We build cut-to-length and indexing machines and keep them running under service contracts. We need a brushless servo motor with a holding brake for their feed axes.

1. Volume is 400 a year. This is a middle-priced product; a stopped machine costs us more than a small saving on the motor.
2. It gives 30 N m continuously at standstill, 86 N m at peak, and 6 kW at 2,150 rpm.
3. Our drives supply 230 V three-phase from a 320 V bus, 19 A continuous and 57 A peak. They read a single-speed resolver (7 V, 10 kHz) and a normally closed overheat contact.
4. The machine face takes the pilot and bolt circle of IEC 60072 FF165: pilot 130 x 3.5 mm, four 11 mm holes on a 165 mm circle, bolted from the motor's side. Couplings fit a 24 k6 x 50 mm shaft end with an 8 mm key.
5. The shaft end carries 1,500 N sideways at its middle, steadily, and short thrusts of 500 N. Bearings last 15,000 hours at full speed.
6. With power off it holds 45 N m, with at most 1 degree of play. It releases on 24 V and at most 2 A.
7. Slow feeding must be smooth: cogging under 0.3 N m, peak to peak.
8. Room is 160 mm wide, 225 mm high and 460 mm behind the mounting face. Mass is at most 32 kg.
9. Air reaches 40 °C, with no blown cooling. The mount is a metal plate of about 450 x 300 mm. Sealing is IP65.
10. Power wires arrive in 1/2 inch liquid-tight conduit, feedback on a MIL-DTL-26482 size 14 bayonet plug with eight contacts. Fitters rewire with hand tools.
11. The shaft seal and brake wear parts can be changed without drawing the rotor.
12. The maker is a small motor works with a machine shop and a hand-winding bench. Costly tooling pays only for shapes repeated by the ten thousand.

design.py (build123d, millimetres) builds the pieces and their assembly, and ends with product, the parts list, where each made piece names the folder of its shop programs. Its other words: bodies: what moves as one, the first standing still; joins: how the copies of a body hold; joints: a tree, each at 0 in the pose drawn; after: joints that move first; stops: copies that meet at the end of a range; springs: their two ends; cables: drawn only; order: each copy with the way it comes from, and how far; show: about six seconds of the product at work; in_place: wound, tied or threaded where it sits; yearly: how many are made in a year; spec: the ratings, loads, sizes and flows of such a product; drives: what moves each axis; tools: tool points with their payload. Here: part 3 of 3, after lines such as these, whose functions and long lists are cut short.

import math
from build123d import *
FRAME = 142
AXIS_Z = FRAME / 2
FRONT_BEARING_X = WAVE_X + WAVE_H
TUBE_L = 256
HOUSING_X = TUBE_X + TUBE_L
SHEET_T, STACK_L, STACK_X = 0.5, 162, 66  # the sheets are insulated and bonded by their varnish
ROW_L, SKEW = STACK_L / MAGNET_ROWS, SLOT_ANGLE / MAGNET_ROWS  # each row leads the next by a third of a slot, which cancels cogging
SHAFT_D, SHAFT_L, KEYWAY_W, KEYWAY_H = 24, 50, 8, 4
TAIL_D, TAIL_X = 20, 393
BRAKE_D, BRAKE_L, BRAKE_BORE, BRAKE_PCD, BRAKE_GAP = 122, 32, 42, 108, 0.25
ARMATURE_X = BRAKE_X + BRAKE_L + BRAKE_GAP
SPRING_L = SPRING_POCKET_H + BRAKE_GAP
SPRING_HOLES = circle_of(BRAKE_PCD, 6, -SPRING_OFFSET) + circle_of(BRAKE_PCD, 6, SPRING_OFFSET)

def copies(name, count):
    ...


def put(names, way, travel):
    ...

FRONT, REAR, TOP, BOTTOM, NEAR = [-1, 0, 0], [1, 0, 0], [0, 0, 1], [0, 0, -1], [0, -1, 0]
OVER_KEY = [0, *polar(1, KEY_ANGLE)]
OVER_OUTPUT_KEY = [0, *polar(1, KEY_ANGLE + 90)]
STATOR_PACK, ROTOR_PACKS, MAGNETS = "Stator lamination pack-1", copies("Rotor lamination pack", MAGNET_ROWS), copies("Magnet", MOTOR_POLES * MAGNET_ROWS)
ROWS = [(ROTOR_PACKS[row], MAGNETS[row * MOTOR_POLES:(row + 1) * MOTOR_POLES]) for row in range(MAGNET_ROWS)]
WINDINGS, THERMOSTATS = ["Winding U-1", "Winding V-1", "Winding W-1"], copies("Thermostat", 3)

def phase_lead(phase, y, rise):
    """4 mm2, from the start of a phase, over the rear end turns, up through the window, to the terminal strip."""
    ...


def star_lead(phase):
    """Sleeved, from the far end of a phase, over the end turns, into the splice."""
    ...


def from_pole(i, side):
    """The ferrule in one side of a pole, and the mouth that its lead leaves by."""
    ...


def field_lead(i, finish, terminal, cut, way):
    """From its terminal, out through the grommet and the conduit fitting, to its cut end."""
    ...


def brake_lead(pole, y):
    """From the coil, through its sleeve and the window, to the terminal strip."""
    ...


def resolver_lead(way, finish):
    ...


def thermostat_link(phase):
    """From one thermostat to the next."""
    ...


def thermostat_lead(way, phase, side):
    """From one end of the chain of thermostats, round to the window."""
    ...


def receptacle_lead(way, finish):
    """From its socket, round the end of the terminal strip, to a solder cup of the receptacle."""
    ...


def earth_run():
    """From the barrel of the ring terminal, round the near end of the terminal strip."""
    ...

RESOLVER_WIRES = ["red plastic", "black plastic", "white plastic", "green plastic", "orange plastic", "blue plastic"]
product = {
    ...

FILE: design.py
    "joins": [
        [STATOR_PACK, "Finned tube-1", "press"],  # the tube, heated to 180 C, shrinks on the cold stack
        ["Slot liners-1", STATOR_PACK, "glue"],  # impregnating resin
        ["Slot wedges-1", "Slot liners-1", "glue"],
        *[[winding, "Slot liners-1", "glue"] for winding in WINDINGS],
        *[[name, "Winding V-1", "glue"] for name in ("Front phase separators-1", "Rear phase separators-1", "Star point splice-1")],
        ["Lacing-1", "Winding U-1", "tie"],
        *[[switch, winding, "glue"] for switch, winding in zip(THERMOSTATS, WINDINGS)],
        *[[magnet, pack, "glue"] for pack, magnets in ROWS for magnet in magnets],
        *[[pack, "Shaft-1", "glue"] for pack in ROTOR_PACKS],  # retaining compound in the bore of each row takes the key's play out
        ["Front bearing inner ring-1", "Shaft-1", "press"],
        ["Rear bearing inner ring-1", "Shaft-1", "press"],
        ["Output key-1", "Shaft-1", "press"],  # its keyway is open at the front
        ["Shaft seal-1", "Front flange-1", "press"],
        *[[pin, "Finned tube-1", "press"] for pin in copies("Dowel", 2) + ["Stator dowel-1"]],
        ["Resolver dowel-1", "Rear housing-1", "press"],
        *[[pin, "Finned tube-1", "press"] for pin in copies("Grooved pin", 4)],  # hammered in
        ["Lead grommet-1", "Conduit fitting-1", "press"],  # a pull on the leads draws its flange against the fitting
        *[[socket, "Terminal box-1", "glue"] for socket in ("Resolver socket-1", "Thermostat socket-1")],
        ["Resolver plug-1", "Resolver socket-1", "snap"],
        ["Thermostat plug-1", "Thermostat socket-1", "snap"],
        ["Wire label-1", "Lid-1", "glue"],
        ["Brake coil-1", "Brake body-1", "glue"],  # potted
        *[[face, "Brake disc-1", "glue"] for face in copies("Brake lining", 2)],
    ],
    "joints": [
        {"name": "shaft", "type": "hinge", "on": "frame", "moves": "rotor", "at": [FRONT_BEARING_X, 0, AXIS_Z], "axis": REAR, "after": {"brake": BRAKE_GAP}},
        {"name": "brake", "type": "slide", "on": "frame", "moves": "armature", "at": [ARMATURE_X, 0, AXIS_Z], "axis": FRONT, "range": [0, BRAKE_GAP]},  # the coil pulls it open; it is no axis, so has no drive
    ],
    "stops": [
        {"joint": "brake", "at": 0, "between": ["Brake armature-1", "Brake lining-1"]},
        {"joint": "brake", "at": BRAKE_GAP, "between": ["Brake armature-1", "Brake body-1"]},
    ],
    "springs": [{"copy": name, "from": ["frame", [ARMATURE_X - SPRING_L, y, AXIS_Z + z]], "to": ["armature", [ARMATURE_X, y, AXIS_Z + z]]} for name, (y, z) in zip(copies("Brake spring", 12), SPRING_HOLES)],
    "drives": [
        {"joint": "shaft", "by": ["Winding W-1", "Magnet-1"], "rated": 30, "peak": 86, "speed": 2150 * 6, "brake": True},
    ],
    "tools": [{"on": "Shaft-1", "at": [-SHAFT_L / 2, 0, AXIS_Z], "payload_kg": 0}],  # it carries no weight: its loads are the torque and the side load under "spec"
    # Supply, all from the drive in its cabinet, which has the fuses and the current limit, and whose stop circuit cuts both rails, so that the springs close the brake:
    #   230 V three-phase, 19 A, 57 A peak: conduit fitting, 4 mm2 field leads, poles 1 to 3, phase leads, windings U, V and W in star.
    #   24 V, 1.4 A, from the drive's brake output, which has the varistor: conduit fitting, poles 4 and 5, brake coil.
    #   Earth: conduit fitting, ring terminal, earth screw through the box into the rear housing. Tube, housing, box and lid are screwed together on faces left bare of paint.
    #   Resolver, 7 V 10 kHz excitation, sine and cosine, to the drive's feedback input: six pins of the receptacle, resolver socket and plug.
    #   Three thermostats, normally closed, in series, to the drive's overheat input: two pins of the receptacle, thermostat socket and plug.
    "cables": [
        phase_lead(0, -10, HOUSING_X + 45),
        phase_lead(1, -5, HOUSING_X + 39),
        phase_lead(2, 0, HOUSING_X + 33),
        *[star_lead(phase) for phase in range(3)],
        field_lead(0, "black rubber", from_pole(0, FRONT), (42, -15, -4), [-0.8, -0.55, -0.25]),
        field_lead(1, "black rubber", from_pole(1, FRONT), (48, -2, -6), [-1, -0.05, -0.15]),
        field_lead(2, "black rubber", from_pole(2, FRONT), (43, -3, 3), [-1, -0.2, -0.05]),
        field_lead(3, "#8fae2c plastic", earth_run(), (33, 3, -7), [-1, 0, -0.35]),
        field_lead(4, "#1f5a50 plastic", from_pole(3, FRONT), (28, 5, -2), [-0.9, -0.2, -0.3]),
        field_lead(5, "#1f5a50 plastic", from_pole(4, FRONT), (28, 4, 1), [-0.9, -0.2, -0.3]),
        brake_lead(3, -1.2),
        brake_lead(4, 1.2),
        *[resolver_lead(way, finish) for way, finish in enumerate(RESOLVER_WIRES)],
        thermostat_lead(6, 0, 1),
        thermostat_link(0),
        thermostat_link(1),
        thermostat_lead(7, 2, -1),
        *[receptacle_lead(way, finish) for way, finish in enumerate(RESOLVER_WIRES + 2 * ["yellow plastic"])],
    ],
    "order": [
        {"put": ["Finned tube-1"]},
        put("Stator dowel-1", NEAR, 15),
        {"group": "stator", "steps": [
            {"put": [STATOR_PACK]},
            put("Slot liners-1", REAR, STACK_L + 10),
            put("Slot wedges-1", REAR, STACK_L + 10),  # wedges and phase paper go in with the coils, phase by phase
            put("Front phase separators-1", FRONT, 10),
            put("Rear phase separators-1", REAR, 10),
            *[{"put": [winding], "in_place": "wound"} for winding in WINDINGS],
            {"put": ["Lacing-1"], "in_place": "tied"},
            put([*THERMOSTATS, "Star point splice-1"], REAR, 10),
        ]},
        put("@stator", FRONT, TUBE_L),
        put("Dowel-1", FRONT, 15),
        put("Dowel-2", REAR, 15),
        {"group": "end shield", "steps": [
            {"put": ["Rear housing-1"]},
            put(["Rear bearing inner ring-1", "Rear bearing outer ring-1"], FRONT, 35),
            put("Bearing retainer-1", FRONT, 20),
            put(copies("Retainer screw", 3), FRONT, 25),
            put("Resolver dowel-1", REAR, 60),
            put("Tube O-ring-2", FRONT, 10),
            put("Cover O-ring-1", REAR, 10),
        ]},
        put("@end shield", REAR, 20),  # the stator's leads are passed through the window first, while the bore is empty
        put(copies("Housing screw", 4), REAR, 85),
        {"group": "rotor", "steps": [
            {"put": ["Shaft-1"]},
            put("End ring-1", REAR, TAIL_X - STACK_X + 15),
            put("Core key-1", OVER_KEY, 30),
            *[step for row, (pack, magnets) in enumerate(ROWS) for step in (
                {"group": f"row {row + 1}", "steps": [{"put": [pack]}, put(magnets, REAR, ROW_L + 5)]},
                put(f"@row {row + 1}", REAR, TAIL_X - STACK_X - row * ROW_L + 5),
            )],
            put("End ring-2", REAR, 170),
            put("Core nut-1", REAR, 160),
            put(["Front bearing inner ring-1", "Front bearing outer ring-1"], FRONT, 90),
            {"group": "flange", "steps": [{"put": ["Front flange-1"]}, put("Tube O-ring-1", REAR, 20), put("Wave washer-1", REAR, 30), put("Bearing O-ring-1", REAR, 15)]},
            put("@flange", FRONT, 95),
        ]},
        # The rotor is guided at both ends before its magnets reach the stack: the flange on two long studs in the tube's M8 holes, and the tail
        # by a 25 mm sleeve on its thread that runs in the rear bearing. The sleeve then draws the shaft home against the bearing's inner ring.
        put("@rotor", FRONT, TAIL_X),
        put(copies("Flange screw", 4), FRONT, 100),
        put("Shaft seal-1", FRONT, 70),
        put("Output key-1", OVER_OUTPUT_KEY, 20),
        put("Resolver spacer-1", REAR, 100),
        put(["Resolver rotor-1", "Resolver stator-1"], REAR, 100),
        put("Resolver nut-1", REAR, 70),
        put(copies("Resolver clamp", 3), REAR, 70),
        put(copies("Clamp screw", 3), REAR, 80),  # tightened with the rotor held by direct current from U to V and W, and the resolver trimmed to zero
        put("Circlip-1", REAR, 45),
        put("Hub key-1", OVER_KEY, 80),
        {"group": "magnet", "steps": [{"put": ["Brake body-1"]}, put("Brake coil-1", REAR, 35)]},
        put("@magnet", REAR, 65),
        put(copies("Brake screw", 3), REAR, 75),
        # The brake is stacked in place, tail up: the spacers guide the armature on its free springs, and the hub centres the disc
        put("Brake hub-1", REAR, 45),
        put("Circlip-2", REAR, 10),
        put(copies("Brake spring", 12), REAR, 30),
        put(copies("Brake spacer", 3), REAR, 20),
        put("Brake armature-1", REAR, 30),
        {"group": "disc", "steps": [{"put": ["Brake disc-1"]}, put("Brake lining-1", FRONT, 5), put("Brake lining-2", REAR, 5)]},
        put("@disc", REAR, 20),
        put("Counter plate-1", REAR, 15),
        put(copies("Counter plate screw", 3), REAR, 40),  # the gap is then gauged, and the brake run in and tested to 48 N m
        put("Rear cover-1", REAR, 60),
        put(copies("Cover screw", 4), REAR, 90),
        {"group": "box", "steps": [
            {"put": ["Terminal box-1"]},
            put("Receptacle gasket-1", FRONT, 5),
            put(["Receptacle shell-1", "Receptacle insert-1", "Receptacle pins-1"], FRONT, 20),
            put(copies("Receptacle screw", 4), FRONT, 25),
            put("Conduit sealing ring-1", FRONT, 15),
            put("Conduit fitting-1", FRONT, 25),
            put("Lead grommet-1", REAR, 14),
            put(["Resolver socket-1", "Thermostat socket-1"], TOP, 55),
            put(["Terminal strip housing-1", "Terminal strip tubes-1", "Terminal strip screws-1"], TOP, 50),  # its screws are tightened after the ferrules are in
            put(copies("Strip screw", 2), TOP, 55),
        ]},
        put("Box gasket-1", TOP, 10),
        put("@box", TOP, 20),
        put(copies("Box screw", 4), TOP, 70),
        put("Earth terminal-1", TOP, 55),
        put("Earth washer-1", TOP, 55),
        put("Earth screw-1", TOP, 70),
        put(["Resolver plug-1", "Thermostat plug-1"], NEAR, 10),
        put(copies("Ferrule", 6)[:3] + copies("Brake ferrule", 4)[:2], REAR, 12),
        put(copies("Ferrule", 6)[3:] + copies("Brake ferrule", 4)[2:], FRONT, 12),
        put("Lid gasket-1", TOP, 10),
        {"group": "lid", "steps": [{"put": ["Lid-1"]}, put("Wire label-1", BOTTOM, 10)]},
        put("@lid", TOP, 10),
        put(copies("Lid screw", 8), TOP, 20),
        put("Rating plate-1", NEAR, 10),
        put(copies("Grooved pin", 4), NEAR, 10),
    ],
    "show": [
        {"move": {"brake": BRAKE_GAP}, "seconds": 0.5},
        {"move": {"shaft": 1080}, "seconds": 2.5},
        {"move": {"shaft": 720}, "seconds": 1.2},
        {"move": {"shaft": 0}, "seconds": 1.5},
        {"move": {"brake": 0}, "seconds": 0.5},
    ],
    "spec": {
        "grams": 28600,
        "size": [None, FRAME, None],
        "volts": 230,
        "watts": 6000,
        "ip": 65,
        "mates": [["Front flange-1", "PCD 165"]],
        "work": [{"drive": "brake", "by": "motor", "out": "brake", "travel": BRAKE_GAP, "newtons": 0, "rated": 2200}],
        "loads": [{"joint": "shaft", "newton_metres": 86}, {"on": "Shaft-1", "newtons": 1500, "way": BOTTOM, "at": [-SHAFT_L / 2, 0, AXIS_Z]}],
    },
}
